Bakeries, meat plants and fruit packers still wash their returned crates by hand or in batches. We want to offer them a three-stage tunnel washer for crates and trays.

1. Output: plastic crates of 600 × 400 × 170 mm and 1.3 kg, adjustable from 120 to 450 an hour.
2. Other loads: trays and flat pallets up to 1,000 mm wide, 1,200 mm long, 60 to 220 mm high and 25 kg each. At most 150 kg is in the machine at one time. Light trays must not be blown about.
3. Cleaning: every side is reached. Alkaline wash at 65 °C, hot rinse adjustable to 80 °C, then a cold rinse. Ready 3 hours after switching on with water at 15 °C.
4. Fresh water while running: at most 300 litres an hour.
5. Room: 7.0 m long, 2.6 m wide and, with all covers on, 1.65 m high, with a 1 m aisle on each long side. The floor takes 4,000 kg, machine full.
6. Table edges 1,000 mm above the floor, to match the benches beside it.
7. Services: 380 V three-phase, 50 Hz, 100 A; water at 3 bar through a G3/4 connection; waste hose of 60 mm bore lying on the floor.
8. Daily cleaning by one person without tools, lifting no more than 10 kg.
9. Opening any cover over the sprays stops water, heat and transport. There is an emergency stop at each end, and nothing restarts by itself. A jammed crate must not damage the machine.
10. Volume: 40 machines a year. The maker is a stainless sheet-metal and welding shop. The numbers don't pay for press tools or moulds, and its tumbling drum takes only small pieces.

The designer's answer:

**Two lanes set the width and the speed**

One lane of crates at 700 mm pitch would need 5.3 m/min for 450 an hour. Two lanes need 2.6 m/min, which doubles the time under the sprays. For 120 an hour they need 0.7 m/min. I take 0.6 to 3 m/min.

Two 400 mm crates and a 1,000 mm pallet must share the same track, so the side guides adjust from 810 to 1,140 mm apart. The frame is 1,600 mm wide, with the table at 1,000 mm.

**A belt that hardly grows when hot**

A plastic modular belt grows by about 0.15 mm per metre and kelvin. That is 50 mm on a 5.6 m run heated by 60 K, nearly all of a 60 mm take-up. A stainless mesh belt on two C2080 chains grows by about 6 mm, lets water through from below, and has openings 10 mm wide. It is bought made up.

Its 8 mm rods span 1,232 mm. A 25 kg pallet lies on about 12 of them, 21 N each, and a rod carried only at its ends would sag 5WL³/384EI = 13 mm. Two centre tracks therefore run 0.5 mm under the mesh.

The chains slide on UHMW-PE strips. These grow up to 65 mm at 80 °C, so each is pinned only in its middle, and its running face ends 35 mm short of its bar at each end.

Belt and goods weigh 170 + 150 kg. At a friction of 0.2 they pull 628 N, or 52 N m on the 82 mm pitch radius. A 0.37 kW motor with a 100:1 worm box drives the head shaft, and a torque limiter slips at 120 N m.

I size the 40 mm shaft for the motor's full 190 N m with one chain jammed. The nearer bearing then takes 2,028 N at a 200 mm lever, which gives 76 MPa of bending at the keyway, or 81 MPa together with the torque. The keyed 28 mm end reaches 83 MPa from torque alone. 304 yields at about 210 MPa.

**Three waters, one stream**

The three stages need three tanks and three pumps, since a shared pump would mix detergent into the rinse. Tanks beside the conveyor, even 2 m long and 0.7 m deep, would add 0.4 m and make the machine wider than 2.6 m, so they lie under it. They hold 496, 505 and 575 litres.

Giving each tank its own 2 l/min of fresh water would use 360 l/h. Instead, only the cold tank is fed while rinsing. Water leaves it through a 10.6 mm orifice under 19 mm of head, about 2 l/min. It spills into the hot rinse, then into the wash tank, and carries fat over a weir there. This uses 120 l/h. A 14 mm orifice would pass 210 l/h, and heating that to 80 °C takes 15.9 kW. With 4.6 kW for the crates, this is 2.5 kW more than the hot rinse's heater gives.

**Reaching every side**

Two pipe loops surround the load in each zone. Their 32 nozzles at 16 l/min take 30.7 m³/h from a 32 m³/h pump. The third pump also feeds a last arch of eight nozzles, 38.4 m³/h in all, so it is a size larger at 42 m³/h.

The upper nozzles stand 74 mm above a 220 mm load. There a 110° fan is 211 mm wide, just over the 200 mm pitch. Four hold-down rails in each zone keep light trays on the belt and adjust for loads from 49 to 254 mm high.

Left to themselves, crates could drift together, and their facing sides would stay dirty. A centre rail, a long loop of 12 × 6 mm flat bar, holds them 132 mm apart. With it in, the guides must stand at least 940 mm apart. An upper nozzle over one crate can then reach the facing side of the other: the jet to its upper edge leans 55°, which is the limit of the 110° fan. The loop lies 4 mm above the belt, passes under the curtains and leaves the jets free. It weighs about 6 kg and hangs from five straps. Ten screws free rail and straps for wide pallets.

The water falls on pitched pans and through filter drawers. Their 2.5 mm slots catch what would block a 4 mm nozzle.

**Heat within 100 A**

Each hot tank has one 18 kW heater. Pumps and heaters take 3 × 11 + 2 × 27.4 = 88 A, and drive and controls about 2 A more. Another 9 kW would add 14 A and exceed the supply. I keep 18 kW, and the small orifice spares the hot rinse, though not yet enough at full output.

**Covers that clear the pumps**

Vertical pumps stand on shelves outside the frame, where they can be reached. Two of their motors are only 61 mm from the hood and rise above its sill, so side-hinged doors would strike them. The eight doors lift off instead: 17 mm up unhooks them. Each weighs about 8 kg.

Coded magnetic switches behind the doors drop a safety relay. It closes again only by a reset button with all selectors off.

**Sheet, tube and welds for 40 a year**

All made metal is stainless 304, except the galvanised mounting plate in the cabinet. Skins are 1.5 mm and tanks 2 mm, laser-cut, folded and TIG-welded. This needs no special tools, but every fold must be open to the brake and every seam to the torch. Roof, portals, end cap and cabinet are brushed, which also breaks their cut edges. Doors, trough walls, drawers, baskets and lids are not brushed, but they are handled, and hands reach through the tank tops' hatches for the baskets. The blanks of all these are deburred before folding, and so are the centre rail's parts.

Each trough wall is six sheets, one for each table or door bay, and one plain sheet serves six of the twelve places.

The frame is 50 × 50 × 2 tube. Three cross rails carry the fullest tank: 1,880 N of water on each 1,500 mm span gives 60 MPa, well under that yield.

Pumps, gear motor, bearings, valves, heaters, nozzles, elbows, tees and switchgear are bought.

**Order of assembly**

1. Weld the lower frame and pump shelves, set in the tanks, then add the top rails.
2. Weld in pans, ribs, headers, loops, tracks, walls, hood and pipes. Pickle and leak-test.
3. Fit wear strips, shafts and drive. Draw the belt in from the open loading end, close it with its last rod, and weld on the end panels.
4. Fit nozzle tips, centre rail, curtains, pumps, heaters and filters. Wire the cabinet and hang the doors.

**Check against the brief**

- Output: met, 103 to 514 crates an hour.
- Other loads: met for size, with 1,140 mm between the guides once the centre rail is out, and 49 to 254 mm under the hold-downs. The rail's way out misses the room: it is 4.5 m long and is drawn out over the loading end, which takes about 3.8 m ahead of the machine, and the room leaves 0.8 m at most. Is there space beyond it, over the bench? Drive and tracks are sized for 150 kg. Hold on light trays is to be tested.
- Spray on all sides: to be tested. Nozzles stand above, below and at both sides, but the crates' end faces, and the sides that face each other between the lanes, are reached only by slanting jets.
- Ready in 3 hours: to be tested. Heating 505 litres by 65 K with 18 kW takes 127 minutes and filling about 20, before losses.
- Wash at 65 °C: to be tested. Warming 450 crates an hour by 45 K takes about 14 of the 18 kW. The model has no detergent dosing yet, while the stream renews this tank in about 4 hours; it must be added before release.
- Hot rinse at 80 °C: missed at full output until the last tank has warmed. The fresh stream of 120 l/h takes 9.1 kW, and 450 crates an hour about 4.6 kW more. The belt's 170 kg go round in 4.5 minutes and take 0.32 kW for each kelvin: 4.7 kW coming from the wash, and up to 20 kW coming back from cold water. Even without the way back that is 18.4 kW before losses, and the heater gives 18. May this rinse be cooler, or the supply stronger? Rinse quality with this stream is to be tested too.
- Cold rinse: missed in long running at full output. The crates bring about 0.31 kW for each kelvin that they cool, the belt as much again, and the fresh stream carries off 0.14 kW for each kelvin that it warms. Between crates and belt at 80 °C and water at 15 °C, the tank settles near 68 °C before losses. Even 300 l/h would leave it near 57 °C. How warm may this rinse be?
- Fresh water: 120 l/h by the orifice; what the crates carry out is to be tested.
- Room: met, 6,172 × 2,323 × 1,460 mm over handles, drains and pump shelves. A door lifted straight off reaches 1,940 mm. A filter drawer pulled right out needs 930 mm of aisle, and a heater about 1,100 mm, so the spare width must lie on that side.
- Floor: not yet shown. Water in the tanks is 1,576 kg and the dry machine by estimate 1,600 to 1,900 kg, so with 150 kg of goods up to about 3,600 of the 4,000 kg, plus the water in pipes, pumps and headers. The parts' masses must be added up before release.
- Table edges: met at 1,000 mm along the sides and at the loading end; the belt runs 19 mm lower, and the delivery lip lies 25 mm lower. The lip misses: crates would strike a bench at 1,000 mm. May the one there stand at 975 mm?
- Services: met for current and water, with about 90 A and a G3/4 inlet. The tank drains take the 60 mm hose, but the overflows miss this: they end open, 94 to 164 mm above the floor, and need a gully. Each must join its drain behind the valve, and the three drains one pipe to the hose. Still to be worked out are this pipe's run past the sludge doors, its fall to a hose that lies on the floor, and how water from a tank being drained is kept from rising in the other overflows. Residual-current protection is left to the site, as the cabinet's breaker row has no room for it. It must be fitted there before the machine is connected. The manual asks for type B, since a three-phase inverter can leak smooth direct current. The tripping current must suit the heaters' leakage and is still to be agreed with the site.
- Daily cleaning: met for weight and tools. The baskets over the pump intakes must be turned and tilted out in little more than 120 mm of height above the tanks, which is to be tested. Doors and empty filter drawers weigh about 8 kg; a full drawer is emptied on its runners before it is lifted. The sludge doors need a spanner, but only weekly.
- Safety: met by the circuit, with a stop at each end; cut-outs to be tested. A jam slips the limiter at 1,460 N on the chains. The shafts bear this; whether hold-downs and guides do is still to be worked out.
- Volume: met with no press tools or moulds.

Some weak spots stay open. The 57 mm suction pipes run at 3.9 m/s, so cavitation with hot water must be tested. At 80 °C less than 6 m of suction head is left before pipe losses, and this must first be checked against the pumps' NPSH. The guides' flares overhang the chain covers, but with the guides at their highest leave 48 mm to lift the covers' 15 mm lips and draw them out sideways; lowered guides must be raised first. On the first machine I will check the weld access at the ribs, the reach to the door switches' plugs, the squeeze of the cabinet seal, and the cut edges of the large panels.

For the buyer: the model that follows doesn't have the common waste pipe or the detergent dosing yet. The machine can't be released before the overflows are put right, the dosing is added, the parts' masses are added up, and the heat for the hot rinse, the warmth of the last rinse, the space for drawing out the centre rail, the height of the delivery bench and the site's residual-current protection are settled.

design.py (build123d, millimetres) builds the pieces and their assembly, and ends with product, the parts list, where each made piece names the folder of its shop programs. Part 1 of 7:

FILE: design.py
"""Three-stage tunnel crate and tray washer: x across (pumps at +x), y along the tunnel from the loading end, z up."""
import math
from collections import namedtuple

from build123d import *


SIDES = (1, -1)  # pump side, far side
CORNERS = [(1, -1), (1, 1), (-1, 1), (-1, -1)]
T = 1.5  # skin sheet; every fold has an inside radius of one thickness
CORNER_GAP = 0.2  # between the flanges of a tray, before welding
EDGE = 1  # chamfer on turned pieces
COARSE = {5: 0.8, 6: 1, 8: 1.25, 10: 1.5, 12: 1.75, 16: 2}  # ISO 261 pitches
CLEAR = {5: 5.5, 6: 6.6, 8: 9, 10: 11, 16: 17.5}  # ISO 273 clearance holes
KEYS = {28: (8, 7, 4), 40: (12, 8, 5)}  # DIN 6885, by shaft: width, height, depth in the shaft
RELIEF = 2  # notch at the end of a bend
SLIP = 0.2  # round a pipe that is welded into a hole

# Frame
HALF = 800
LENGTH = 6040  # the exit table is as long as the loading table
TUBE, TUBE_WALL = 50, 2
INNER = HALF - TUBE
RAIL_X = HALF - TUBE / 2
FOOT_Z, FOOT_PLATE, FOOT_STUD = 60, 6, 16
DECK_Z, UNDER_Z = 180, 710  # top of the low rails, underside of the top rails
BED_Z = UNDER_Z + TUBE
LOW_Z, TOP_Z = DECK_Z - TUBE / 2, UNDER_Z + TUBE / 2
LEG_PITCH = 1610
LEG_Y = [TUBE / 2 + k * LEG_PITCH for k in range(4)] + [LENGTH - TUBE / 2]
POST_Y = [775, 1805, 2295, 5055]
PARTITION_Y = [POST_Y[2], 3490]

# Pumps and their shelves
PUMPS = [(980, 800), (980, 2320), (1080, 4855)]
SHELF_W, RINSE_SHELF_W, SHELF_NOSE = 400, 450, 190
ARM_Y, RINSE_ARM_Y = (SHELF_W - TUBE) / 2, (RINSE_SHELF_W - TUBE) / 2
# From the axis: tie rods, side of the foot, bolts along y, flange faces and fan cowl. The third pump, which also feeds the arch, is a size larger
PumpSize = namedtuple("PumpSize", "sleeve_d sleeve_h rod foot corner bolt port cowl motor_h")
WASH_PUMP = PumpSize(sleeve_d=200, sleeve_h=252, rod=88, foot=103, corner=28, bolt=110, port=160, cowl=121, motor_h=380)
RINSE_PUMP = PumpSize(sleeve_d=232, sleeve_h=282, rod=103, foot=120, corner=34, bolt=128, port=180, cowl=129, motor_h=392)
PUMP_SIZES = [WASH_PUMP, WASH_PUMP, RINSE_PUMP]
PUMP_BOLT, PUMP_SOLE = 110, 25
BEARER_T = 15
PORT_H, PORT_FLANGE = 105, 20
PORT_Z = DECK_Z + PORT_H
FOOT_H, HEAD_H, LANTERN_H, MOTOR_FLANGE_R, MOTOR_FLANGE_T = 178, 55, 175, 130, 16
STAGES, STAGE_ROOM, PUMP_SHAFT, MOTOR_SHAFT = 3, 42, 22, 38
FIN_Z, FIN_H, FINS, COWL_H = 48, 15, 60, 130
VENT_X, RATING_PLATE, RATING_Z, PUMP_PLATE, PUMP_PLATE_Z = 101, (28, 84, 0.5), 160, (90, 55, 0.5), 125
STAY_D, STAY_ANGLE, STAY_Y = 12, 33, 190
STAY_FOOT_X = PUMPS[0][0] + SHELF_NOSE - 10
TIE_Z, TIE_Y, TIE = 575, POST_Y[3] + 5, 40
FLANGE_D, FLANGE_CIRCLE, FLANGE_FACE, FLANGE_T, FLANGE_NECK = 185, 145, 122, 16, 10  # PN16 DN65
FLANGE_BORE, FLANGE_HUB, FLANGE_RAISE = 65, 72, 2
FLANGE_STUD = 55  # DIN 976 stud bolts
FLANGE_BOLT = FLANGE_CIRCLE / 2 / math.sqrt(2)
GASKET, SQUEEZE = 2, 0.5  # flat rubber is drawn free, this much thicker than its gap

# Trough
SKIN = HALF - TUBE_WALL
TABLE_Z = 1000
SILL_X, SILL_LIP = 762, 15
COVER_X, COVER_LIP, COVER_LIP_END = 580, 15, 46
COVER_L, COVER_SCREW_X, COVER_SCREW_PITCH = 747, 777, 300
COVER_Y = [TUBE_WALL + COVER_L / 2, LENGTH - TUBE_WALL - COVER_L / 2]
BAND_Z0, BAND_Z1 = 895, 951  # the end face's drawer band
SCRAP_DEPTH, SCRAP_Y, SCRAP_LEAN, SCRAP_STOP, FILLER_RETURN = 45, 8, 20, 20, 25
SCRAP_BACK = SCRAP_Y + SCRAP_DEPTH
CHEEK_X, CHEEK_NOSE, CHEEK_R = COVER_X + T, 105, 106  # the cheeks follow the belt's nose
COVER_BAR_W, COVER_BAR_T = 25, 10
EXIT_LIP, EXIT_LIP_Z = 20, 975  # more than 120 from the belt
PAN_EDGE_Z, PAN_VALLEY_Z, PAN_VALLEY = 755, 714, 140
SPOUT_X, SPOUT_D, SPOUT_BORE, SPOUT_Z = [-480, -180, 120], 102, 98, 635
RIB_T, RIB_STEP, RIB_NOTCH_Z, LUG_T = 4, 14, 980, 4
NUT_BAR = (20, COVER_SCREW_PITCH + 30, 6)
BAFFLE_Z0, BAFFLE_Z1, BAFFLE_LIP = 832, 926, 20  # between the chain's two runs

# Hood
HOOD_Y0, PORTAL, DOOR_PITCH, DOORS = 750, 100, 1085, 4  # the far side has the same doors
HOOD_Y1 = HOOD_Y0 + 2 * PORTAL + DOORS * DOOR_PITCH
DOOR_Y = [HOOD_Y0 + PORTAL + (k + 0.5) * DOOR_PITCH for k in range(DOORS)]
ROOF_Z = 1460
DOOR_H, DOOR_DEPTH, DOOR_GAP = ROOF_Z - TABLE_Z, 45, 3
DOOR_HOOK, HOOK_H, HOOK_L, HOOK_SPACER = 20, 37, DOOR_PITCH - DOOR_GAP - 2 * T - 2, (3, 15)
PORTAL_FACE, REVEAL = 108, 50
ROOF_TUBE, ROOF_X = 40, 752
EAVE_Z = ROOF_Z - T - ROOF_TUBE
MID_POST = 80
SPLASH_Y = [y + DOOR_PITCH / 2 for y in DOOR_Y[:-1]]
SPLASH_W, SPLASH_T, SPLASH_Z, SPLASH_LAP, SPLASH_INSET = 50, 2, 975, 25, 4
WALL_Y = [TUBE_WALL, HOOD_Y0 + PORTAL, *SPLASH_Y, HOOD_Y1 - PORTAL, LENGTH - TUBE_WALL]  # a sheet to each table and bay, butt-welded under the doors' gaps and ground flush
HANDLE_PITCH, HANDLE_H, HANDLE_D = 120, 50, 16
DOOR_HANDLE_Y, DOOR_HANDLE_Z = 300, 236
CURTAIN_HALF, CURTAIN_T, CURTAIN_TOP, STRIP_PITCH = 668, 2, 13, 60
SLIT_X, SLIT_Z, SLIT_W, CURTAIN_HOLE = [k * STRIP_PITCH for k in range(-10, 11)], 1246, 1.5, 7
CURTAIN_FREE = 9 * STRIP_PITCH  # the strips beyond this end above the guides
CURTAIN_SCREWS = [k * 320 for k in range(-2, 3)]
CURTAIN_RAIL_T, CURTAIN_RAIL_H, CLAMP_BAR_T, CLAMP_BAR_H = 6, 30, 3, 25
BOW_Y, PLAIN_BOW_Y = PARTITION_Y + [4000], [1600, 2900, 4550]  # with and without a curtain
END_CURTAIN_Z = ROOF_Z - PORTAL_FACE + T - CURTAIN_RAIL_H / 2
ZONE_CURTAIN_Z = EAVE_Z - CURTAIN_RAIL_H / 2
CURTAINS = [(HOOD_Y0 + REVEAL + CURTAIN_RAIL_T, END_CURTAIN_Z), *[(y, ZONE_CURTAIN_Z) for y in BOW_Y], (HOOD_Y1 - REVEAL, END_CURTAIN_Z)]
SWITCH_X = ROOF_X - ROOF_TUBE - LUG_T
SWITCH_Z, SWITCH_D, SWITCH_L, SWITCH_TAIL, SWITCH_SOCKET, SWITCH_LUG, SWITCH_LAP = 1390, 18, 50, 8, 10, 40, 25  # an interlock behind the middle of each door
ROOF_RAIL_Y, ROOF_RAIL_L = HOOD_Y0 + PORTAL - ROOF_TUBE, DOORS * DOOR_PITCH + 2 * ROOF_TUBE
ROOF_RAIL_X, ROOF_RAIL_Z = ROOF_X - ROOF_TUBE / 2, EAVE_Z + ROOF_TUBE / 2
GROMMET_HOLE, CAP_HOLE, CAP_BORE, GROMMET_Y = 16, 20, 12, [y + 70 for y in DOOR_Y]  # the interlocks' leads run in the roof rails
TIE_LUG_W, TIE_LUG_L, TIE_SLOT, TIE_SLOT_AT = 20, 16, (8, 3), 10  # and are tied behind the entry portal
JAMB_LUG_X, JAMB_LUG_Z, LINTEL_LUG_X, LINTEL_LUG_Z = SKIN - PORTAL_FACE / 2, [1130, 1280], [450, 0, -450], 1400
INTERLOCK_AT, INTERLOCK_DEPTH, INTERLOCK_SCREW = (650, 860), 45, 38  # and leave the trough into a sealed box behind the cabinet
INTERLOCK_NECK, INTERLOCK_NECK_L, INTERLOCK_PORT = 32, 26, (-30, 28)

# Conveyor: a chain-edge mesh belt. Its C2080 chains slide on their plates, and every second pin is a through rod that carries the mesh
# A turn of the head shaft moves the load 508; with the six-pole motor at 7 to 33 Hz and the worm's 100:1, that is 0.6 to 3 m/min
# 170 kg of belt and 150 kg of load pull with 630 N on the strips; with the bearings that is 55 N m. Shafts and anchor bear the motor's full 190 N m too
LIMITER_NM = 120  # the gearbox's torque limiter is set to slip here, so the drive gives no more
PITCH, TEETH, ROLLER, LINK_H, SPAN_LINKS = 50.8, 10, 15.88, 24, 111
LINK_INNER, LINK_OUTER = 7.9, 14.2  # from the chain's middle
PITCH_R = PITCH / 2 / math.sin(math.pi / TEETH)
HEAD_Y, SHAFT_Z, SHAFT_D, JOURNAL_D = 5803, 893, 40, 30
TAIL_Y = HEAD_Y - SPAN_LINKS * PITCH
CHAIN_X, ROD_D, ROD_PITCH, ROD_NUT, ROD_NUT_T = 616, 8, 2 * PITCH, 13, 4
ROD_NUT_X, ROD_Z = CHAIN_X + LINK_OUTER, SHAFT_Z + PITCH_R
MESH_HALF, MESH_WIRE, MESH_PITCH, MESH_ROW, MAT_PITCHES = 595, 2, 12, 38, 5  # the openings, 10 wide, take no finger
EYE_R, EYE_REACH, EYE_EVERY = ROD_D / 2 + MESH_WIRE, ROD_PITCH / 2 - MESH_ROW, 3
BELT_Z = ROD_Z + EYE_R
TRACK_Z = [SHAFT_Z + s * PITCH_R - LINK_H / 2 for s in SIDES]
TRACK_Y0, TRACK_Y1, TRACK_T, TRACK_H = TAIL_Y + 150, HEAD_Y - 110, 6, 25
TRACK_Y, TRACK_L = (TRACK_Y0 + TRACK_Y1) / 2, TRACK_Y1 - TRACK_Y0
WEAR, WEAR_IN, WEAR_OUT, WEAR_H, WEAR_GROOVE = 5, 14, 20, 15, 6.4
WEAR_LIP_X, WEAR_LIP_H, WEAR_RAMP = 15, 4, 30
WEAR_GROWTH = 70  # a strip is this much shorter than its bar, as it grows by up to 65 at 80 C
TRACK_FOOT_Z = [z - WEAR - TRACK_H for z in TRACK_Z]
PIN_D, PIN_L, PIN_Z = 4, 28, -9.5  # below the running face
CENTRE_X, CENTRE_Y, CENTRE_L, CENTRE_Z = 200, (TAIL_Y + HEAD_Y) / 2, 5580, ROD_Z - EYE_R - 0.5  # two more tracks, between the jets, bear the loaded mesh
TRACK_BEARER_T, TRACK_BEARER_H, TRACK_BEARER_Z = 6, 50, 945
TRANSFER_AT, TRANSFER_D, TRANSFER_HALF, AXLE_D, AXLE_HALF = (5930, 955), 50, 567, 12, 578  # the exit roller, 25 clear of the belt
CRADLE_X, CRADLE_RAMP, CRADLE_NOSE, CRADLE_H = 570, 30, 16, 80
KEY_X, KEY_L, HUB_D, HUB_L, HUB_SCREW_X, TOOTH_W = 601, 40, 70, 30, 593, 14
HUB_SPIGOT, HUB_PLAY = 62, 0.05  # the plate wheel is welded on its hub's spigot
WHEEL_HOLES = [(40 * i, 40 * j) for i, j in CORNERS]  # they hold it while its teeth are cut
HUB_KEYWAY, SHAFT_FIT = 3.3, 0.02  # DIN 6885; the shafts slide into hubs and rings
TIP_R, SEAT_R, TOOTH_LEAD = 91, ROLLER / 2 + 0.2, (7, 2)
TAKE_UP_X, TAKE_UP_Y, TAKE_UP_T, TAKE_UP_PLATE = 680, 367, 8, (70, 196)
TAKE_UP_GUIDE, TAKE_UP_STUD, UCT_NOSE, UCT_THREAD = (10, 20, 290), 230, 70, 16  # 60 of take-up, 10 outward and 50 inward: enough to take a rod and two links out
TAKE_UP_SCREWS = [SHAFT_Z + s * 82 for s in SIDES]
TAKE_UP_GAP = 89.5  # UCT206 grooves are 89 apart and 12 wide
UCF_BOLT, UCF_HOLE, UCF_FLANGE, UCF_BALLS, UCF_HEIGHT, CAP_D, CAP_SEAT = 41.5, 12, 13, 18, 31, 66, 4  # UCF206
BEARING_PLATE, BEARING_PLATE_T, SHAFT_HOLE = 140, 5, 50  # the shaft passes with its keys
RING_D, RING_SCREW = 42, 17.5  # UC206 inner ring, and its set screw from the balls
GEAR_X, GEAR_BORE, GEAR_SLEEVE, GEAR_FACE, GEAR_CIRCLE, GEAR_SPIGOT = -915, 28, 120, 57, 115, 95  # worm box 075
GEAR_BOLT = GEAR_CIRCLE / 2 / math.sqrt(2)
TAIL_HALF, HEAD_END, GEAR_SHOULDER, GEAR_END = TAKE_UP_X + 25, SKIN + 45, GEAR_X + GEAR_SLEEVE / 2, GEAR_X - GEAR_SLEEVE / 2 + 1
TAIL_SHOULDER, HEAD_SHOULDER = TAKE_UP_X - 20, SKIN - 3
TORQUE_T, TORQUE_HEAD, TORQUE_NECK, TORQUE_EYE, TORQUE_R = 6, 70, 55, 22, 18
TORQUE_PIN_D, END_THREAD, WASHER_D, WASHER_T = 30, 20, 42, 5
TORQUE_SPIGOT, TORQUE_FLOAT, DOUBLER = 18, 1, (140, 44, 6)  # the arm floats on its pin, so that the gearbox follows the shaft
TORQUE_SPIGOT_L = TORQUE_T + 2 * TORQUE_FLOAT
TORQUE_PIN_L = -HALF - DOUBLER[2] - GEAR_X - GEAR_FACE + TORQUE_FLOAT
GUARD_X, GUARD_Y0, GUARD_Y1, GUARD_Z0, GUARD_Z1 = -1010, 5470, 5905, 790, 1105  # open below and at the fan

# Guides and hold-downs
GUIDE_X, GUIDE_Z, GUIDE_W, GUIDE_H, GUIDE_R = 580, 1070, 20, 40, 100
GUIDE_Y0, GUIDE_Y1, FLARE, FLARE_ANGLE = 520, 5700, 240, 25
# Each guide hangs from slotted beams; with the curtains' strips lifted over it, it comes in to 810 between the two, and down to 25 above the belt
GUIDE_IN, GUIDE_DOWN, GUIDE_SLOT, GUIDE_BOLT_Z = 165, 45, 10.5, 1385
BEAM_Y, BEAM_T, BEAM_H, BEAM_FLANGE = [1070, 1980, 3150, 4450, 5030], 3, 60, 30
HANGER_X, HANGER_W, HANGER_BOLT, HANGER_LAP, HANGER_NUT_BAR = 612, 80, 25, 35, (80, 25, 8)
ZONE_Y, STRIP_SPAN = [1780, 3000, 4650], 600
STRIP_Y = [y + s * STRIP_SPAN / 2 for y in ZONE_Y for s in (-1, 1)]
STRIP_X, STRIP_T, STRIP_W, STRIP_SLOT = 715, 5, 40, 8.5
RIB_Y = sorted([TAKE_UP_Y + RIB_T / 2, 950, 3850, 5330, 5600] + STRIP_Y)
# A zone's four rails begin ahead of its first upward jets; they are set from 50 to 255 above the belt
LANE_X, HOLD_Z, HOLD_RANGE, HOLD_BAR = 280, 1240, (-135, 70), 16
HOLD_X, HOLD_ENDS, HOLD_DROP = [k * STRIP_PITCH for k in (-6, -2, 2, 6)], (-630, 375), 75
HOLD_T, HOLD_H, HOLD_LUG, HOLD_LEAD, HOLD_ANGLE = 6, 25, 30, 70, 25
HOLD_GAP, HOLD_GAP_Z = 14, 1300  # where the rails pass a curtain
# A removable loop keeps the two lanes of crates apart; it lies between the belt and the curtains' hems, and hangs from the guide beams
LANE_RAIL_Y0, LANE_RAIL_Y1, LANE_RAIL_X, LANE_RAIL_NOSE = 700, 5300, 66, 200
LANE_RAIL_T, LANE_RAIL_H, LANE_RAIL_Z, LANE_SCREW_Z, LANE_STRAP_W = 6, 12, 985, 1045, 30

# Pipework: 57 x 2 tube with butt-weld fittings
PIPE_D, PIPE_BORE, ELBOW_R, TEE_C, VALVE_L = 57, 53, 76, 64, 124
PIPE_Z, UPPER_Z = 915, 1085
SPARE_AT, SPARE_TURN, SPARE_L, SPARE_FLATS, SPARE_BORE, SPARE_BALL, SPARE_NECK, SPARE_THREAD = (1210, 2145), -14, 96, 56, 32, 48, 120, 19
WIDE_D, WIDE_BORE, WIDE_R, WIDE_HUB = 76.1, 72.1, 95, 90  # the third pump draws through DN65
NECK_Y = [size.port + GASKET + FLANGE_T + FLANGE_NECK for size in PUMP_SIZES]  # from a pump's axis
SUCTION_Y = [y - neck - r for (x, y), neck, r in zip(PUMPS, NECK_Y, (ELBOW_R, ELBOW_R, WIDE_R))]
RISER_Y = [y + neck + ELBOW_R for (x, y), neck in zip(PUMPS, NECK_Y)]
RISER_L, RUN_L, OFFSET_L = PIPE_Z - PORT_Z - 2 * ELBOW_R, 650, 50
RUN_Y = [y + ELBOW_R for y in RISER_Y[:2]]
FLUSH_Y = RUN_Y[0] + RUN_L + TEE_C
FEED_Y = [FLUSH_Y + TEE_C + ELBOW_R, RUN_Y[1] + RISER_L + ELBOW_R, 3600]
MANIFOLD_X = PUMPS[2][0] - 2 * ELBOW_R - OFFSET_L
THROTTLE_Y = RISER_Y[2] - ELBOW_R - RUN_L - VALVE_L / 2
BRANCH_Y = THROTTLE_Y - VALVE_L / 2 - TEE_C
LOOP_VALVE_Y = BRANCH_Y - TEE_C - VALVE_L / 2
ARCH_FEED_Y = HOOD_Y1 - PORTAL / 2

# Spray loops: a zone's 32 nozzles take 31 m3/h at 3 bar
LOOP_D, LOOP_BORE, LOOP_R = 33.7, 26.5, 70
LOOP_X, LOOP_Z0, LOOP_Z1 = 680, 850, 1320
HEADER_W, HEADER_H, HEADER_Z, HEADER_CAP, PLUG_DROP = 60, 120, 888, 5, 40
HEADER_WALL, HEADER_PORT, PLUG_SEAT_T = 5, 25, 8
WASH_HEADER, WASH_LOOPS = (-710, 120), (-660, -210)  # ends and loops, from the feed pipe
RINSE_HEADER, RINSE_LOOPS = (-45, 860), (550, 670)
HEADERS = [WASH_HEADER, WASH_HEADER, RINSE_HEADER]
LOOP_Y = [y + d for y, loops in zip(FEED_Y, (WASH_LOOPS, WASH_LOOPS, RINSE_LOOPS)) for d in loops]
ARCH_X, ARCH_HEADER, ARCH_AT = 722, (-170, 38), -130
LOOP_STAY_Z, LOOP_STAY_W = 935, 50  # from the far wall to each loop and to the arch
ARCH_Y = ARCH_FEED_Y + ARCH_AT
NOZZLE_X, NOZZLE_Z = [(k - 2.5) * 200 for k in range(6)], [1030, 1190]
NOZZLE_HOLE, NOZZLE_L, NOZZLE_TWIST = 10, 28, 10
G14, G12, G34, G114, G112, G2 = 13.16, 20.96, 26.44, 41.91, 47.8, 59.61  # ISO 228 pipe threads
PIPE_PITCH = {G14: 1.337, G12: 1.814, G34: 1.814, G114: 2.309, G2: 2.309}

# Tanks; places on the far wall are (along from the tank's middle, height)
TANK_Y, TANK_HALF, TANK_L, TANK_Z, TANK_T, TANK_LIP = [1075, 2595, 4390], 730, 1200, 585, 2, 25
BEARER_Y = [y + d for y in TANK_Y for d in (-400, 0, 400)]
FILTER_L, FILTER_W, FILTER_H, FILTER_Z, FILTER_FRONT = 1200, 400, 60, 565, (440, 80)  # the drawer's sill lies 50 above the highest overflow's invert
FILTER_TRAVEL, FILTER_PLAY, FILTER_STOP = 1000, 1, 8  # a drop pin catches the rear wall, and is lifted to take the drawer out
SLOT_W, SLOT_L = 2.5, 100  # the slots are narrower than a nozzle's bore
# A roofed basket covers each intake: its slots draw at 0.6 m/s, 100 below the low float, so that no air is sucked in
SCREEN_L, SCREEN_H, SCREEN_D, SCREEN_Y = 500, 150, 90, [-330, -330, 330]
SCREEN_X, SCREEN_SLOT_L, SCREEN_SLOTS = TANK_HALF - TANK_T - SCREEN_D, 70, [(6 * k, -30) for k in range(-39, 40)]
SCREEN_HANDLE, SCREEN_LAP, KEEPER_LEG, KEEPER_H, KEEPER_Z, KEEPER_PLAY = (50, 220, 3), 35, 25, 100, 65, 1
FILTER_SLOTS = [(24 * k, y) for k in range(-23, 24) for y in (-115, 0, 115)]
RUNNER, RUNNER_T = 30, 3
RUNNER_Y = FILTER_W / 2 + 1 + RUNNER_T
# While the last pump runs, 2 l/min of fresh water leave its tank by an orifice, spill back through two pipes, and carry the wash tank's fat over a weir
CASCADE_X, CASCADE_Z, ORIFICE_D, ORIFICE_Z, WEIR_Z, GUTTER_W, GUTTER_H = -600, [497, 510], 10.6, 491, 465, 70, 25
OVERFLOW_Y, OVERFLOW_Z, OVERFLOW_L = 400, [470, 540, 540], 300
FLOAT_Y, LOW_FLOAT_Z, HIGH_FLOAT_Z = -220, 370, [455, 460, 510]  # the hot tanks' valves shut below their spill levels
WATER_Z = [WEIR_Z, CASCADE_Z[0] - PIPE_BORE / 2, HIGH_FLOAT_Z[2]]
OVERFLOW_AT, FLOATS_AT = [(OVERFLOW_Y, z) for z in OVERFLOW_Z], [[(FLOAT_Y, LOW_FLOAT_Z), (FLOAT_Y, z)] for z in HIGH_FLOAT_Z]
HEATER_Y, HEATER_Z, ELEMENT_L = -110, 260, 1300
DRAIN_AT, PROBE_AT, HEATER_AT = (-375, 209), (FLOAT_Y, HEATER_Z), (HEATER_Y, HEATER_Z)
WASTE_Z, WASTE_L, WASTE_HOSE, BARB_PITCH = DRAIN_AT[1] - 2 * ELBOW_R, 50, 60, 10  # each drain turns down and along the floor, into the site's waste hose
REST_X, REST_W, REST_H, REST_HOLE = [-150, 400], 84, 120, 52  # they carry the elements
TANK_LID_X, TANK_LID_L, FINGER_HOLE = 599, 254, 30
SLUDGE_AT, SLUDGE_SIZE, SLUDGE_HOLE, SLUDGE_SCREW = (160, 275), (380, 180), (310, 110), (173, 73)
SLUDGE_SCREWS = [(k * SLUDGE_SCREW[0], s * SLUDGE_SCREW[1]) for k in (-1, 0, 1) for s in SIDES]
SLUDGE_FRAME_T, SLUDGE_SEAL_T, SLUDGE_DOOR_T, SLUDGE_R = 6, 2.5, 4, 15
SOCKET_D, SOCKET_L, BOSS_D, BOSS_L, SOCKET_RELIEF = 30, 24, 70, 30, 8
SENSOR_HOLE, HEATER_HOLE = 22, 61
TOP_LIP, TOP_KEEPER = FILTER_Z + FILTER_H + FILTER_PLAY - TANK_Z, 30
FILTER_STOP_AT = (FILTER_L - TANK_HALF - T - FILTER_TRAVEL - FILTER_STOP / 2, TOP_KEEPER / 2 - RUNNER_Y)
HATCH, HATCH_Y, HATCH_X, HATCH_LAP, HATCH_PLAY = (540, 300), 410, {-1: (-410, 410), 1: (-160, 410)}, 12, 2
FILL_WINDOW, FILL_WINDOW_R, FILL_WINDOW_X = (120, 60), 15, -520
MAIN_X, MAIN_Z, MAIN_Y0, MAIN_D, MAIN_BORE, MAIN_C, NIPPLE_L, INLET_L = -822, 410, 355, 26.9, 21.7, 29, 70, 30  # DN20 water main
INLET_D, INLET_THREAD, INLET_DEPTH = 34, 17, 23
HOSE_REST_W, HOSE_REST_T, HOSE_REST_Y = 125, 6, 195
STRAINER_Y, STRAINER_L, STRAINER_NOTCH = 590, 100, (50, 110)
FILL_AT, FILL_VALVE_L, FILL_THREAD, FILL_R = 330, 76, 14, 54
FILL_REACH, FILL_TIP, FILL_ANGLE = 160, 75, 30
UNION_SEAT, UNION_L, UNION_THREAD = 26, 65, 10  # a union under each valve, so that it is screwed together on the bench
FILL_Y = [y + FILL_AT for y in TANK_Y]
FILL_VALVE_Z = MAIN_Z + MAIN_C + UNION_L - FILL_THREAD
FILL_Z = FILL_VALVE_Z + FILL_VALVE_L - FILL_THREAD + NIPPLE_L + MAIN_C
MAIN_LUG_Y, MAIN_LUG_H = [POST_Y[0], POST_Y[2], LEG_Y[2]], 44

# Cabinet; places on its door and inside are (along, up) from its near lower corner
CAB_MOUNT, CAB_MOUNT_W, CAB_MOUNT_L = 25, 40, 228
CAB_X, CAB_Y, CAB_Z = SKIN + CAB_MOUNT, 28, 766
CAB_W, CAB_H, CAB_D, CAB_LIP = 500, 600, 162, 18
LID_D, LID_GAP, LID_AJAR, LID_OPEN = 16, 2, 19, 120
LID_SEAL = 22  # free; the latches squeeze it by a quarter
HINGE_V, HINGE_OFF = [50, 550], 6
KEYPAD_AT, KNOB_AT, CONTROLLERS_AT = (131, 487), (129, 359), [(277, 487), (391, 487)]
DEVICE_U, LAMP_V, SELECTOR_V, DEVICE_HOLE = [CAB_W / 2 + 62 * k for k in range(-3, 4)], 292, 200, 22.5
NOTCH_W, NOTCH_ACROSS, METER_CUT, KEYPAD_CUT = 3.2, 24.1, (68.4, 68.4), (92.4, 74.4)
FAN_AT, VENT_AT, VENT_CUT, FAN_DEPTH, FAN_TIE_AT = (90, 510), (112, 275), (68.4, 68.4), 20, (100, 410)  # out from the back, then up or along
PLATE_SIZE, PLATE_T, PLATE_BOSS, PLATE_BOSS_D = (450, 550), 2, 12, 22
PLATE_FACE = T + PLATE_BOSS + PLATE_T
PLATE_SCREWS = [(CAB_W / 2 + a * 210, CAB_H / 2 + b * 260) for a, b in CORNERS]
CLINCH_HOLE = 6.4
DIN_L, BREAKER_V, CONTACTOR_V, TERMINAL_V = 450, 510, 320, 135
BREAKER_H, CONTACTOR_H, CONTACTOR_W, INVERTER_H, TERMINAL_H, WAY, HEATER_WAY = 82, 85, 45, 110, 50, 6, 10
MODULE = 18  # breaker poles and duct slots; each feeder drops straight from its breaker to its terminals
DRIVE_U, HEATER_U, PUMP_U = 61, [133, 187], [349, 295, 241]
MAIN_U, SAFETY_U, SUPPLY_U, LEVEL_U = 439, 385, 421, 457
BREAKER_W, BREAKER_U = 3 * MODULE, [MAIN_U, DRIVE_U] + HEATER_U + PUMP_U  # every pole stands on the busbar's pitch
SIGNAL_U = [PUMP_U[0] + MODULE * k for k in range(1, 7)]  # link, three tanks, exit stop, doors
POWER_OUT, SIGNAL_OUT, TERMINAL_IN = 35, 13, 8  # heights of the wires over the plate, and a terminal's screw from its mouth
DUCT_L, DUCT_W, DUCT_H, DUCT_AT = 21 * MODULE, 40, 50, [(214, 415), (286, 210)]
RAIL_SCREW, INVERTER_SCREW = 152, 62
GEAR_SCREWS = [(u + s * RAIL_SCREW, v) for u, v in [(CAB_W / 2, v) for v in (BREAKER_V, TERMINAL_V)] + DUCT_AT + [(DUCT_AT[1][0], CONTACTOR_V)] for s in SIDES]
GEAR_SCREWS += [(DRIVE_U, CONTACTOR_V + s * INVERTER_SCREW) for s in SIDES]
ISOLATOR_DEPTH, ISOLATOR_H, ISOLATOR_AT = 86, 80, (101, 230)  # out from the back, up
SUPPLY_GLAND, LINK_GLAND = (115, 420), (115, 355)  # out from the back, along
MOTOR_GLANDS, HEATER_GLANDS = [(50, u) for u in [70] + PUMP_U], [(50, u) for u in HEATER_U]
GLANDS, GLAND_HOLE = MOTOR_GLANDS + HEATER_GLANDS, 16.5
SIGNAL_GLANDS = [(40, 384 + 26 * k) for k in range(4)] + [(70, 470)]
EARTH_AT, BOND_AT, DOOR_BOND_AT, BOND_L = (97, 60), [(110, 200), (138, 170)], (70, 130), 20  # studs on the plate, the hinge-side wall and the door
BOND_FLANGE, RING_LUG = 3, 2
LOOM_AT, LOOM_LUG_L, LOOM_LUG_W, LOOM_TIE, LOOM_STUD, LOOM_SLOT = (140, 275), 44, 16, 12, 14, (2.5, 6)  # where the door's loom leaves the cabinet: out from the back, up
LOOM_U, ROW_V, METER_V, MOUNT_H = 219, 246, 420, 5  # its way on the door
TIE_MOUNTS = [(42, 515, 90), (130, 565, 0), (LOOM_U, 480, 90), (LOOM_U, 330, 90), (330, METER_V, 0), (105, ROW_V, 0), (335, ROW_V, 0)]
LATCH_OUT, LATCH_V, LATCH_REACH, LATCH_SWING = 132, [160, 440], 31, 90  # two key-operated latches in the side wall: out from the back, up
LATCH_DEPTH, LATCH_T, LATCH_SQUARE, LATCH_PIN, LATCH_DWELL, LATCH_RAMP = 23, 3, 8, 6, 12, 33
RESET_AT, RESET_TRAVEL = (130, 350), 3  # out from the back, up
EXIT_STOP_AT, STOP_BOX_DEPTH, STOP_SCREW = (620, 860), 56, 20

# Cables
SUPPLY_D, HEATER_CABLE_D, MOTOR_CABLE_D, LINK_D, SIGNAL_D, SENSOR_D = 30, 17, 12, 10, 7, 5
CABLE_RAIL, CABLE_BRIDGE_Y, CABLE_Z, CLIP_WALL = 10, 330, 695, 2
CLIP_Y, SHARED_CLIPS = [680 + 590 * k for k in range(6)], 4
MOTOR_GLAND, GEAR_GLAND = (81, -135, 142), (0, -258, 175)  # their mouths, from each motor's origin
BOX_Y, BOX_Z, BOX_W, BOX_H, BOX_DEPTH, BOX_SCREW = [y - 300 for y in TANK_Y], 555, 100, 80, 56, 58  # a terminal box at each tank
BOX_PLATE, BOX_PORTS, BOX_PORT_OUT, BOX_PORT_L = (132, 50), [-33, -11, 11, 33], 42, 16
HEATER_L, FLOAT_TAIL, PROBE_TAIL, VALVE_PLUG = 92, 16, 40, (-56, -30)
COIL_AT, COIL_R, COIL_PITCH, COIL_TURNS = (2280, 420), 230, 24, 5


# Sketches and features that many pieces share

def across(y=0):
    """The plane at y, with x and z as its own axes; it looks toward the loading end."""
    return Plane.XZ.offset(-y)


def along(x=0):
    """The plane at x, with y and z as its own axes."""
    return Plane.YZ.offset(x)


def level(z=0):
    return Plane.XY.offset(z)


def polar(radius, degrees):
    return radius * math.cos(math.radians(degrees)), radius * math.sin(math.radians(degrees))


def slab(x0, x1, y0, y1, z0, z1, mode=Mode.ADD):
    with Locations(((x0 + x1) / 2, (y0 + y1) / 2, (z0 + z1) / 2)):
        Box(abs(x1 - x0), abs(y1 - y0), abs(z1 - z0), mode=mode)


def boss(plane, d, length, at=((0, 0),), bore=0, mode=Mode.ADD):
    with BuildSketch(plane) as s:
        with Locations(*at):
            Circle(d / 2)
            if bore:
                Circle(bore / 2, mode=Mode.SUBTRACT)
    extrude(s.sketch, amount=length, dir=plane.z_dir, mode=mode)


def drill(plane, d, depth, at=((0, 0),)):
    boss(plane, d, depth, at, mode=Mode.SUBTRACT)


def blind_thread(plane, d, depth):
    """A tapped hole along the plane's normal, with three pitches of core hole and the drill's point under it."""
    core, floor = round(d - COARSE[d], 1), depth + 3 * COARSE[d]
    drill(plane, d, depth)
    drill(plane, core, floor)
    with Locations(plane.offset(floor)):
        Cone(core / 2, 0, 0.3 * core, align=(Align.CENTER, Align.CENTER, Align.MIN), mode=Mode.SUBTRACT)


def pad(plane, w, h, length, r=0, at=((0, 0),), wall=0, mode=Mode.ADD):
    with BuildSketch(plane) as s:
        with Locations(*at):
            RectangleRounded(w, h, r) if r else Rectangle(w, h)
            if wall:
                Rectangle(w - 2 * wall, h - 2 * wall, mode=Mode.SUBTRACT)
    extrude(s.sketch, amount=length, dir=plane.z_dir, mode=mode)


def window(plane, w, h, depth, r=0, at=((0, 0),)):
    pad(plane, w, h, depth, r, at, mode=Mode.SUBTRACT)


def slots(plane, length, w, depth, at, turn=0):
    """Length is from centre to centre."""
    with BuildSketch(plane) as s:
        with Locations(*at):
            SlotCenterToCenter(length, w, rotation=turn)
    extrude(s.sketch, amount=depth, dir=plane.z_dir, mode=Mode.SUBTRACT)


def hexagon(plane, flats, length, at=((0, 0),), mode=Mode.ADD):
    with BuildSketch(plane) as s:
        with Locations(*at):
            RegularPolygon(flats / 2, 6, major_radius=False)
    extrude(s.sketch, amount=length, dir=plane.z_dir, mode=mode)


def prism(plane, corners, length, mode=Mode.ADD):
    with BuildSketch(plane) as s:
        Polygon(*corners, align=None)
    extrude(s.sketch, amount=length, dir=plane.z_dir, mode=mode)


def turned(profile, mode=Mode.ADD):
    """Revolves a list of (radius, z) about z."""
    with BuildSketch(Plane.XZ) as s:
        Polygon(*profile, align=None)
    revolve(s.sketch.faces(), Axis.Z, mode=mode)


def rims(builder, d):
    return builder.edges().filter_by(GeomType.CIRCLE).filter_by(lambda edge: abs(2 * edge.radius - d) < 0.01).sort_by(Axis.Z)


def folded(plane, line, length, t=T, radii=()):
    """Folded sheet: line follows one face, and the metal lies to its left."""
    face = [Vector(p) for p in line]
    ways = [(b - a).normalized() for a, b in zip(face, face[1:])]
    lefts = [Vector(-w.Y, w.X) for w in ways]
    back = [p + (a + b) * (t / (1 + a.dot(b))) for p, a, b in zip(face, lefts[:1] + lefts, lefts + lefts[-1:])]
    with BuildSketch(plane) as s:
        Polygon(*face, *back[::-1], align=None)
        for k, radius in enumerate(radii or [t] * (len(line) - 2), 1):
            outer, inner = (face[k], back[k]) if ways[k - 1].cross(ways[k]).Z > 0 else (back[k], face[k])
            fillet(s.vertices().sort_by_distance(inner)[0], radius)
            fillet(s.vertices().sort_by_distance(outer)[0], radius + t)
    extrude(s.sketch, amount=length, dir=plane.z_dir)


def tray(w, h, depth, lips=(0, 0)):
    """A sheet tray on z = 0 with four flanges and relieved, welded corners. The lips at -y and +y turn inward (outward, and lower, if negative)."""
    a, b = w / 2, h / 2

    def top(lip):
        return depth - 5 * T if lip < 0 else depth

    def flange(s, half, lip):
        return [(s * half, 0), (s * half, top(lip))] + ([(s * (half - lip), top(lip))] if lip else [])

    folded(along(2 * T - a), flange(-1, b, lips[0])[::-1] + flange(1, b, lips[1]), w - 4 * T)
    folded(across(b - 2 * T), [(-a, depth), (-a, 0), (a, 0), (a, depth)], h - 4 * T)
    for s, lip in zip((-1, 1), lips):
        slab(-a, a, s * (b - T), s * b, 3 * T, top(lip) - 3 * T if lip else depth)
        slab(s * (a - T), s * a, T + CORNER_GAP - b, b - T - CORNER_GAP, 3 * T, depth)


def bent(points, radius, d, bore):
    """Round tube through the corner points."""
    with BuildLine() as path:
        FilletPolyline(*points, radius=radius)
    with BuildSketch(Plane(points[0], z_dir=Vector(points[1]) - Vector(points[0]))) as s:
        Circle(d / 2)
        Circle(bore / 2, mode=Mode.SUBTRACT)
    sweep(s.sketch, path.wire())


def box_tube(length, w=TUBE, h=TUBE, wall=TUBE_WALL, mitres=(False, False)):
    """Sawn tube along z from 0; at a mitred end the +x side is the long one."""
    with BuildPart() as p:
        pad(level(), w, h, length, r=wall, wall=wall)
        if mitres[0]:
            split(bisect_by=Plane((0, 0, w / 2), z_dir=(1, 0, 1)))
        if mitres[1]:
            split(bisect_by=Plane((0, 0, length - w / 2), z_dir=(1, 0, -1)))
    return p.part


def round_tube(length, d=PIPE_D, bore=PIPE_BORE):
    with BuildPart() as p:
        boss(level(), d, length, bore=bore)
    return p.part


def plate(w, h, t, holes=(), r=0):
    """Flat piece on z = 0; holes are (diameter, places)."""
    with BuildPart() as p:
        pad(level(), w, h, t, r)
        for d, at in holes:
            drill(level(), d, t, at)
    return p.part


def square(a, b=None):
    return [(i * a, j * (a if b is None else b)) for i, j in CORNERS]


# Frame

def make_leg():
    return box_tube(UNDER_Z - FOOT_Z - FOOT_PLATE)


def make_corner_leg():
    """Runs up between the top rails."""
    return box_tube(BED_Z - TUBE_WALL - FOOT_Z - FOOT_PLATE)


def make_leg_cap():
    return plate(TUBE, TUBE, TUBE_WALL, r=TUBE_WALL)


def make_foot_plate():
    return plate(TUBE, TUBE, FOOT_PLATE, [(FOOT_STUD, [(0, 0)])], r=TUBE_WALL)


def make_post():
    return box_tube(UNDER_Z - DECK_Z)


def make_low_rail():
    return box_tube(LEG_PITCH - TUBE)


def make_short_low_rail():
    return box_tube(LEG_Y[4] - LEG_Y[3] - TUBE)


def make_cross_rail():
    return box_tube(2 * INNER)


def make_top_rail():
    return box_tube(LENGTH - 2 * TUBE)


def make_shelf_arm():
    return box_tube(PUMPS[0][0] + SHELF_NOSE - HALF, mitres=(False, True))


def make_long_shelf_arm():
    return box_tube(PUMPS[2][0] + SHELF_NOSE - HALF, mitres=(False, True))


def make_shelf_front():
    return box_tube(SHELF_W, mitres=(True, True))


def make_rinse_shelf_front():
    return box_tube(RINSE_SHELF_W, mitres=(True, True))


def make_shelf_post():
    return box_tube(TIE_Z - DECK_Z, TIE, TIE, T, mitres=(False, True))


def make_shelf_tie():
    return box_tube(PUMPS[2][0] + SHELF_NOSE - HALF, TIE, TIE, T, mitres=(False, True))


def shelf_bearer(size, shelf_w):
    """Flat bar, flush with the shelf and tapped M12 for the pump's sole."""
    return plate(TUBE, shelf_w - 2 * TUBE, BEARER_T, [(12, [(0, s * size.bolt) for s in SIDES])])


def make_shelf_bearer():
    return shelf_bearer(WASH_PUMP, SHELF_W)


def make_rinse_shelf_bearer():
    return shelf_bearer(RINSE_PUMP, RINSE_SHELF_W)


def make_shelf_stay():
    """Round bar, cut to stand on the shelf and lie against the top rail."""
    length = (STAY_FOOT_X - HALF) / math.sin(math.radians(STAY_ANGLE))
    cos, sin = polar(1, STAY_ANGLE)
    with BuildPart() as p:
        boss(level(-STAY_D), STAY_D, length + 2 * STAY_D)
        split(bisect_by=Plane((0, 0, 0), z_dir=(sin, 0, cos)))
        split(bisect_by=Plane((0, 0, length), z_dir=(cos, 0, -sin)))
    return p.part


def make_levelling_foot():
    with BuildPart() as p:
        turned([(0, 0), (22, 0), (22, 5), (11, 11), (8, 16), (8, 110), (0, 110)])
    return p.part


# Trough

def side_wall(side, sheet):
    """One sheet of a trough wall with the door sill, about its first lower outer corner."""
    y0, y1 = WALL_Y[sheet:sheet + 2]
    high, sill = TABLE_Z - BED_Z, side * (SILL_X - SKIN)
    holes = [(SHAFT_HOLE, HEAD_Y, SHAFT_Z)] + [(UCF_HOLE, HEAD_Y + a, SHAFT_Z + b) for a, b in square(UCF_BOLT)]
    if side > 0:
        holes += [(INTERLOCK_NECK + 0.5, *INTERLOCK_AT)] + [(CLEAR[6], INTERLOCK_AT[0] + s * INTERLOCK_SCREW, INTERLOCK_AT[1]) for s in SIDES]
        holes += [(PIPE_D + SLIP, y, PIPE_Z) for y in FEED_Y]
    with BuildPart() as p:
        folded(across(y1 - y0), [(0, 0), (0, high), (sill, high), (sill, high - SILL_LIP)][::side], y1 - y0)
        for y in COVER_Y:
            if y0 < y < y1:
                drill(level(high), CLEAR[6], -T, [(side * (COVER_SCREW_X - SKIN), y - y0 + s * COVER_SCREW_PITCH / 2) for s in SIDES])
        for d, y, z in holes:
            if y0 < y < y1:
                drill(along(), d, -side * T, [(y - y0, z - BED_Z)])
    return p.part


def make_near_entry_wall():
    return side_wall(1, 0)


def make_near_wash_wall():
    return side_wall(1, 2)


def make_near_rinse_wall():
    return side_wall(1, 3)


def make_near_exit_wall():
    return side_wall(1, 5)


def make_far_entry_wall():
    return side_wall(-1, 0)


def make_bay_wall():
    """The plain sheet of the far side; turned round, it also serves the first and last bay of the near side."""
    return side_wall(-1, 1)


def make_far_exit_wall():
    return side_wall(-1, 5)


def make_end_cap():
    """Top band of an end face, about the middle of its upper outer edge."""
    drop, reach = BAND_Z1 - TABLE_Z, SKIN - SILL_X
    with BuildPart() as p:
        folded(along(-SILL_X), [(reach, -SILL_LIP), (reach, 0), (0, 0), (0, drop)], 2 * SILL_X)
        folded(level(drop), [(T - SKIN, reach), (T - SKIN, 0), (SKIN - T, 0), (SKIN - T, reach)], -SILL_LIP - 1 - drop)
        for s in SIDES:
            slab(s * (SILL_X + RELIEF), s * (SKIN - 4 * T), 0, T, drop, -T)
    return p.part


def end_panel(high, shelf):
    folded(along(RELIEF - COVER_X), [*shelf, (0, high), (0, 0)], 2 * (COVER_X - RELIEF))
    slab(T - SKIN, SKIN - T, 0, T, 0, high - 3 * T)
    for s in SIDES:
        slab(s * COVER_X, s * (SKIN - T), 0, T, 0, high)


def make_entry_panel():
    """Its top folds inward as the scrap drawer's shelf, whose back edge turns up as the drawer's stop."""
    high, deep, (rise, lean) = BAND_Z0 - BED_Z, SCRAP_BACK - TUBE_WALL, polar(SCRAP_STOP, SCRAP_LEAN)
    with BuildPart() as p:
        end_panel(high, [(deep + lean, high + rise), (deep, high)])
        slab(-CHEEK_X, CHEEK_X, FILLER_RETURN, deep - 4 * T, high - T, high)
    return p.part


def make_nose_cheek():
    """Stands on the end rail, carries shelf and chain cover, and keeps fingers from the tail sprocket."""
    front, top, step = TUBE_WALL + 2 * T, TABLE_Z - COVER_LIP, TABLE_Z - SILL_LIP - RELIEF
    outline = [(front, BED_Z), (TUBE, BED_Z), (CHEEK_NOSE, 2 * SHAFT_Z - top), (CHEEK_NOSE, top), (TUBE, top), (TUBE, step), (front, step)]
    with BuildPart() as p:
        prism(along(-LUG_T / 2), [(y, z - BED_Z) for y, z in outline], LUG_T)
        drill(along(-LUG_T / 2), 2 * CHEEK_R, LUG_T, [(TAIL_Y, SHAFT_Z - BED_Z)])
    return p.part


def make_end_filler():
    with BuildPart() as p:
        folded(level((BAND_Z0 - BAND_Z1) / 2), [(0, FILLER_RETURN), (0, 0), (SKIN - T - COVER_X, 0)], BAND_Z1 - BAND_Z0)
    return p.part


def make_exit_panel():
    """The crates leave over its folded lip."""
    x, z = EXIT_STOP_AT
    top = TABLE_Z - BED_Z
    with BuildPart() as p:
        end_panel(EXIT_LIP_Z - BED_Z, [(EXIT_LIP, EXIT_LIP_Z - BED_Z)])
        for s in SIDES:
            slab(s * COVER_X, s * (SKIN - T), 0, T, 0, top - SILL_LIP - 1)
            slab(s * COVER_X, s * SILL_X, 0, T, 0, top)
            slab(s * (SILL_X + RELIEF), s * (SKIN - T), 0, T, 0, top - 2 * T)
        drill(across(T), CLEAR[6], T, [(s * STOP_SCREW - x, z - BED_Z) for s in SIDES])
    return p.part


def make_scrap_drawer():
    """About its lower front edge. Its back leans toward the belt and catches what rolls off the nose."""
    a, high, slope = COVER_X - 1, BAND_Z1 - BAND_Z0 - 2, math.tan(math.radians(SCRAP_LEAN))
    foot, rim = ((SCRAP_DEPTH + slope * z, z) for z in (3 * T, high - T))
    with BuildPart() as p:
        folded(along(2 * T - a), [(0, high), (0, 0), (SCRAP_DEPTH, 0), rim], 2 * (a - 2 * T))
        folded(across(SCRAP_DEPTH - 2 * T), [(-a, high - T), (-a, 0), (a, 0), (a, high - T)], SCRAP_DEPTH - 4 * T)
        slab(-a, a, 0, T, 3 * T, high)
        folded(along(T + CORNER_GAP - a), [foot, rim], 2 * (a - T - CORNER_GAP))
        for s in SIDES:
            prism(along(s * a), [(T + CORNER_GAP, 3 * T), foot, rim, (T + CORNER_GAP, high - T)], -s * T)
        drill(across(), CLEAR[8], -T, [(s * HANDLE_PITCH / 2, high / 2) for s in SIDES])
    return p.part


def make_chain_cover():
    """Its lip stops short of both ends, where the cover lies on the end cap."""
    wide, lip = SKIN - COVER_X, COVER_L / 2 - COVER_LIP_END
    with BuildPart() as p:
        folded(across(lip), [(wide, T), (0, T), (0, -COVER_LIP)], 2 * lip)
        slab(3 * T, wide, -COVER_L / 2, COVER_L / 2, 0, T)
        for s in SIDES:
            slab(0, wide, s * (lip + RELIEF), s * COVER_L / 2, 0, T)
        drill(level(), CLEAR[6], T, [(COVER_SCREW_X - COVER_X, s * COVER_SCREW_PITCH / 2) for s in SIDES])
    return p.part


def make_cover_bar():
    """Stiffens the cover's free edge, and shuts the gap over the chain's side plates."""
    return plate(COVER_BAR_W, COVER_BAR_T, COVER_L - 2 * COVER_LIP_END)


def make_nut_bar():
    return plate(*NUT_BAR, [(6, [(0, s * COVER_SCREW_PITCH / 2) for s in SIDES])])

def drain_pan(zone):
    """Falls from both ends to a flat valley over the tank's filter."""
    ridges = [LEG_Y[0], *PARTITION_Y, LEG_Y[-1]]
    y0, y1 = ridges[zone] + TUBE / 2 - TANK_Y[zone], ridges[zone + 1] - TUBE / 2 - TANK_Y[zone]
    rise = PAN_EDGE_Z - PAN_VALLEY_Z
    with BuildPart() as p:
        folded(along(-INNER), [(y0, rise), (-PAN_VALLEY / 2, 0), (PAN_VALLEY / 2, 0), (y1, rise)], 2 * INNER)
        drill(level(), SPOUT_BORE, T, [(x, 0) for x in SPOUT_X])
    return p.part


def make_wash_pan():
    return drain_pan(0)


def make_hot_rinse_pan():
    return drain_pan(1)


def make_cold_rinse_pan():
    return drain_pan(2)


def make_pan_spout():
    return round_tube(PAN_VALLEY_Z - SPOUT_Z, SPOUT_D, SPOUT_BORE)


def make_rib():
    """Stands on the top rail and carries both tracks and the header; about the header's middle."""
    bar, web, wall = CHAIN_X + TRACK_T / 2, CHAIN_X + WEAR_OUT + 1, SKIN - T
    upper, lower = TRACK_FOOT_Z
    outline = [(INNER, BED_Z), (wall, BED_Z), (wall, RIB_NOTCH_Z), (INNER, RIB_NOTCH_Z), (INNER, TABLE_Z), (web, TABLE_Z), (web, upper + RIB_STEP),
               (bar, upper + RIB_STEP), (bar, upper), (web, upper), (web, lower + RIB_STEP), (bar, lower + RIB_STEP), (bar, lower), (INNER, lower)]
    with BuildPart() as p:
        prism(across(RIB_T / 2), [(x - LOOP_X, z - HEADER_Z) for x, z in outline], RIB_T)
        window(across(RIB_T / 2), HEADER_W + 1, HEADER_H + 1, RIB_T, r=2, at=[(0, 0.5)])
        drill(across(RIB_T / 2), CLEAR[8], RIB_T, [(TAKE_UP_X - LOOP_X, z - HEADER_Z) for z in TAKE_UP_SCREWS])
    return p.part


def make_baffle():
    """Keeps the lower sprays of neighbouring zones apart."""
    half, high = ROOF_X - MID_POST, BAFFLE_Z1 - BAFFLE_Z0
    with BuildPart() as p:
        folded(along(-half), [(BAFFLE_LIP, high), (0, high), (0, 0)], 2 * half)
    return p.part


def make_bearing_plate():
    below, above = SHAFT_Z - BED_Z, BEARING_PLATE / 2
    with BuildPart() as p:
        pad(along(-BEARING_PLATE_T / 2), BEARING_PLATE, below + above, BEARING_PLATE_T, at=[(0, (above - below) / 2)])
        drill(along(-BEARING_PLATE_T / 2), SHAFT_HOLE, BEARING_PLATE_T)
        drill(along(-BEARING_PLATE_T / 2), CLEAR[10], BEARING_PLATE_T, square(UCF_BOLT))  # UCF206
    return p.part


# Conveyor

def chain_pins():
    """Pin centres (y, z) from the tail shaft, once round."""
    half = [(k * PITCH, PITCH_R) for k in range(SPAN_LINKS)]
    half += [(SPAN_LINKS * PITCH + y, z) for y, z in (polar(PITCH_R, 90 - k * 360 / TEETH) for k in range(TEETH // 2))]
    return half + [(SPAN_LINKS * PITCH - y, -z) for y, z in half]


def make_rod_chain():
    """Both chains and the rods that serve as every second pin. A rod has a locknut on each end, and is drawn out sideways
    with one of them off."""
    pins = chain_pins()
    with BuildSketch() as path:
        Polygon(*[(y, z) for y, z in pins if not PITCH / 2 < y < (SPAN_LINKS - 0.5) * PITCH], align=None)
    with BuildPart() as roller:
        boss(along(-LINK_INNER), ROLLER, 2 * LINK_INNER)
    with BuildPart() as rod:
        boss(along(-ROD_NUT_X), ROD_D, 2 * ROD_NUT_X)
        for s in SIDES:
            hexagon(along(s * ROD_NUT_X), ROD_NUT, s * ROD_NUT_T)
    with BuildPart() as strand:
        with BuildSketch(along(LINK_INNER), along(-LINK_OUTER)):
            offset(path.sketch, LINK_H / 2, mode=Mode.ADD)
            offset(path.sketch, -LINK_H / 2, mode=Mode.SUBTRACT)
        extrude(amount=LINK_OUTER - LINK_INNER, dir=(1, 0, 0))
        add([Pos(0, y, z) * roller.part for y, z in pins], clean=False)
    with BuildPart() as p:
        add([Pos(s * CHAIN_X) * strand.part for s in SIDES] + [Pos(0, y, z) * rod.part for y, z in pins[1::2]], clean=False)
    return p.part


def mesh_eye(behind, ahead):
    """One turn of wire round a rod along x; it reaches the cross wire behind the rod, ahead of it, or both."""
    def outline(r, nose, reach):
        halves = [[(0, -r), polar(nose, -45), (r, 0), polar(nose, 45), (0, r)], [(ROD_D / 2, -r), (reach, 0), (ROD_D / 2, r)]]
        return halves[ahead] + [(-y, -z) for y, z in halves[behind]]

    with BuildPart() as p:
        prism(along(-MESH_WIRE / 2), outline(EYE_R, EYE_R, EYE_REACH + MESH_WIRE / 4), MESH_WIRE)
        prism(along(-MESH_WIRE / 2), outline(ROD_D / 2, ROD_D / math.sqrt(2), EYE_REACH - MESH_WIRE), MESH_WIRE, Mode.SUBTRACT)
    return p.part


def mesh_mat(pitches, span=ROD_PITCH):
    """Balanced weave from a rod on the x axis toward +y: spirals of alternate hand on cross wires, and an open one round each rod.
    The end eyes of two mats interleave on their rod."""
    wires = [MESH_WIRE / 2 - MESH_HALF + k * MESH_PITCH for k in range(2 * MESH_HALF // MESH_PITCH + 1)]
    a, b, lean = (MESH_PITCH - MESH_WIRE) / 2, (MESH_ROW - MESH_WIRE) / 2, MESH_PITCH / 4
    rim = Wire.make_polygon(square(MESH_HALF + lean, MESH_ROW + MESH_WIRE / 2))
    openings = [Wire.make_polygon([(x + MESH_PITCH / 2 + i * a + j * hand * lean, hand * MESH_ROW / 2 + j * b) for i, j in CORNERS])
                for hand in SIDES for x in wires[:-1]]
    with BuildPart() as weave:
        extrude(Face(rim, openings), amount=MESH_WIRE, dir=(0, 0, 1), clean=False)
    parts = [Pos(0, (k + 0.5) * span, -MESH_WIRE / 2) * weave.part for k in range(pitches)]
    for k in range(pitches + 1):
        eye = mesh_eye(behind=k > 0, ahead=k < pitches)
        parts += [Pos(x, k * span) * eye for x in wires[k == pitches::EYE_EVERY]]
    with BuildPart() as p:
        add(parts, clean=False)
    return p.part
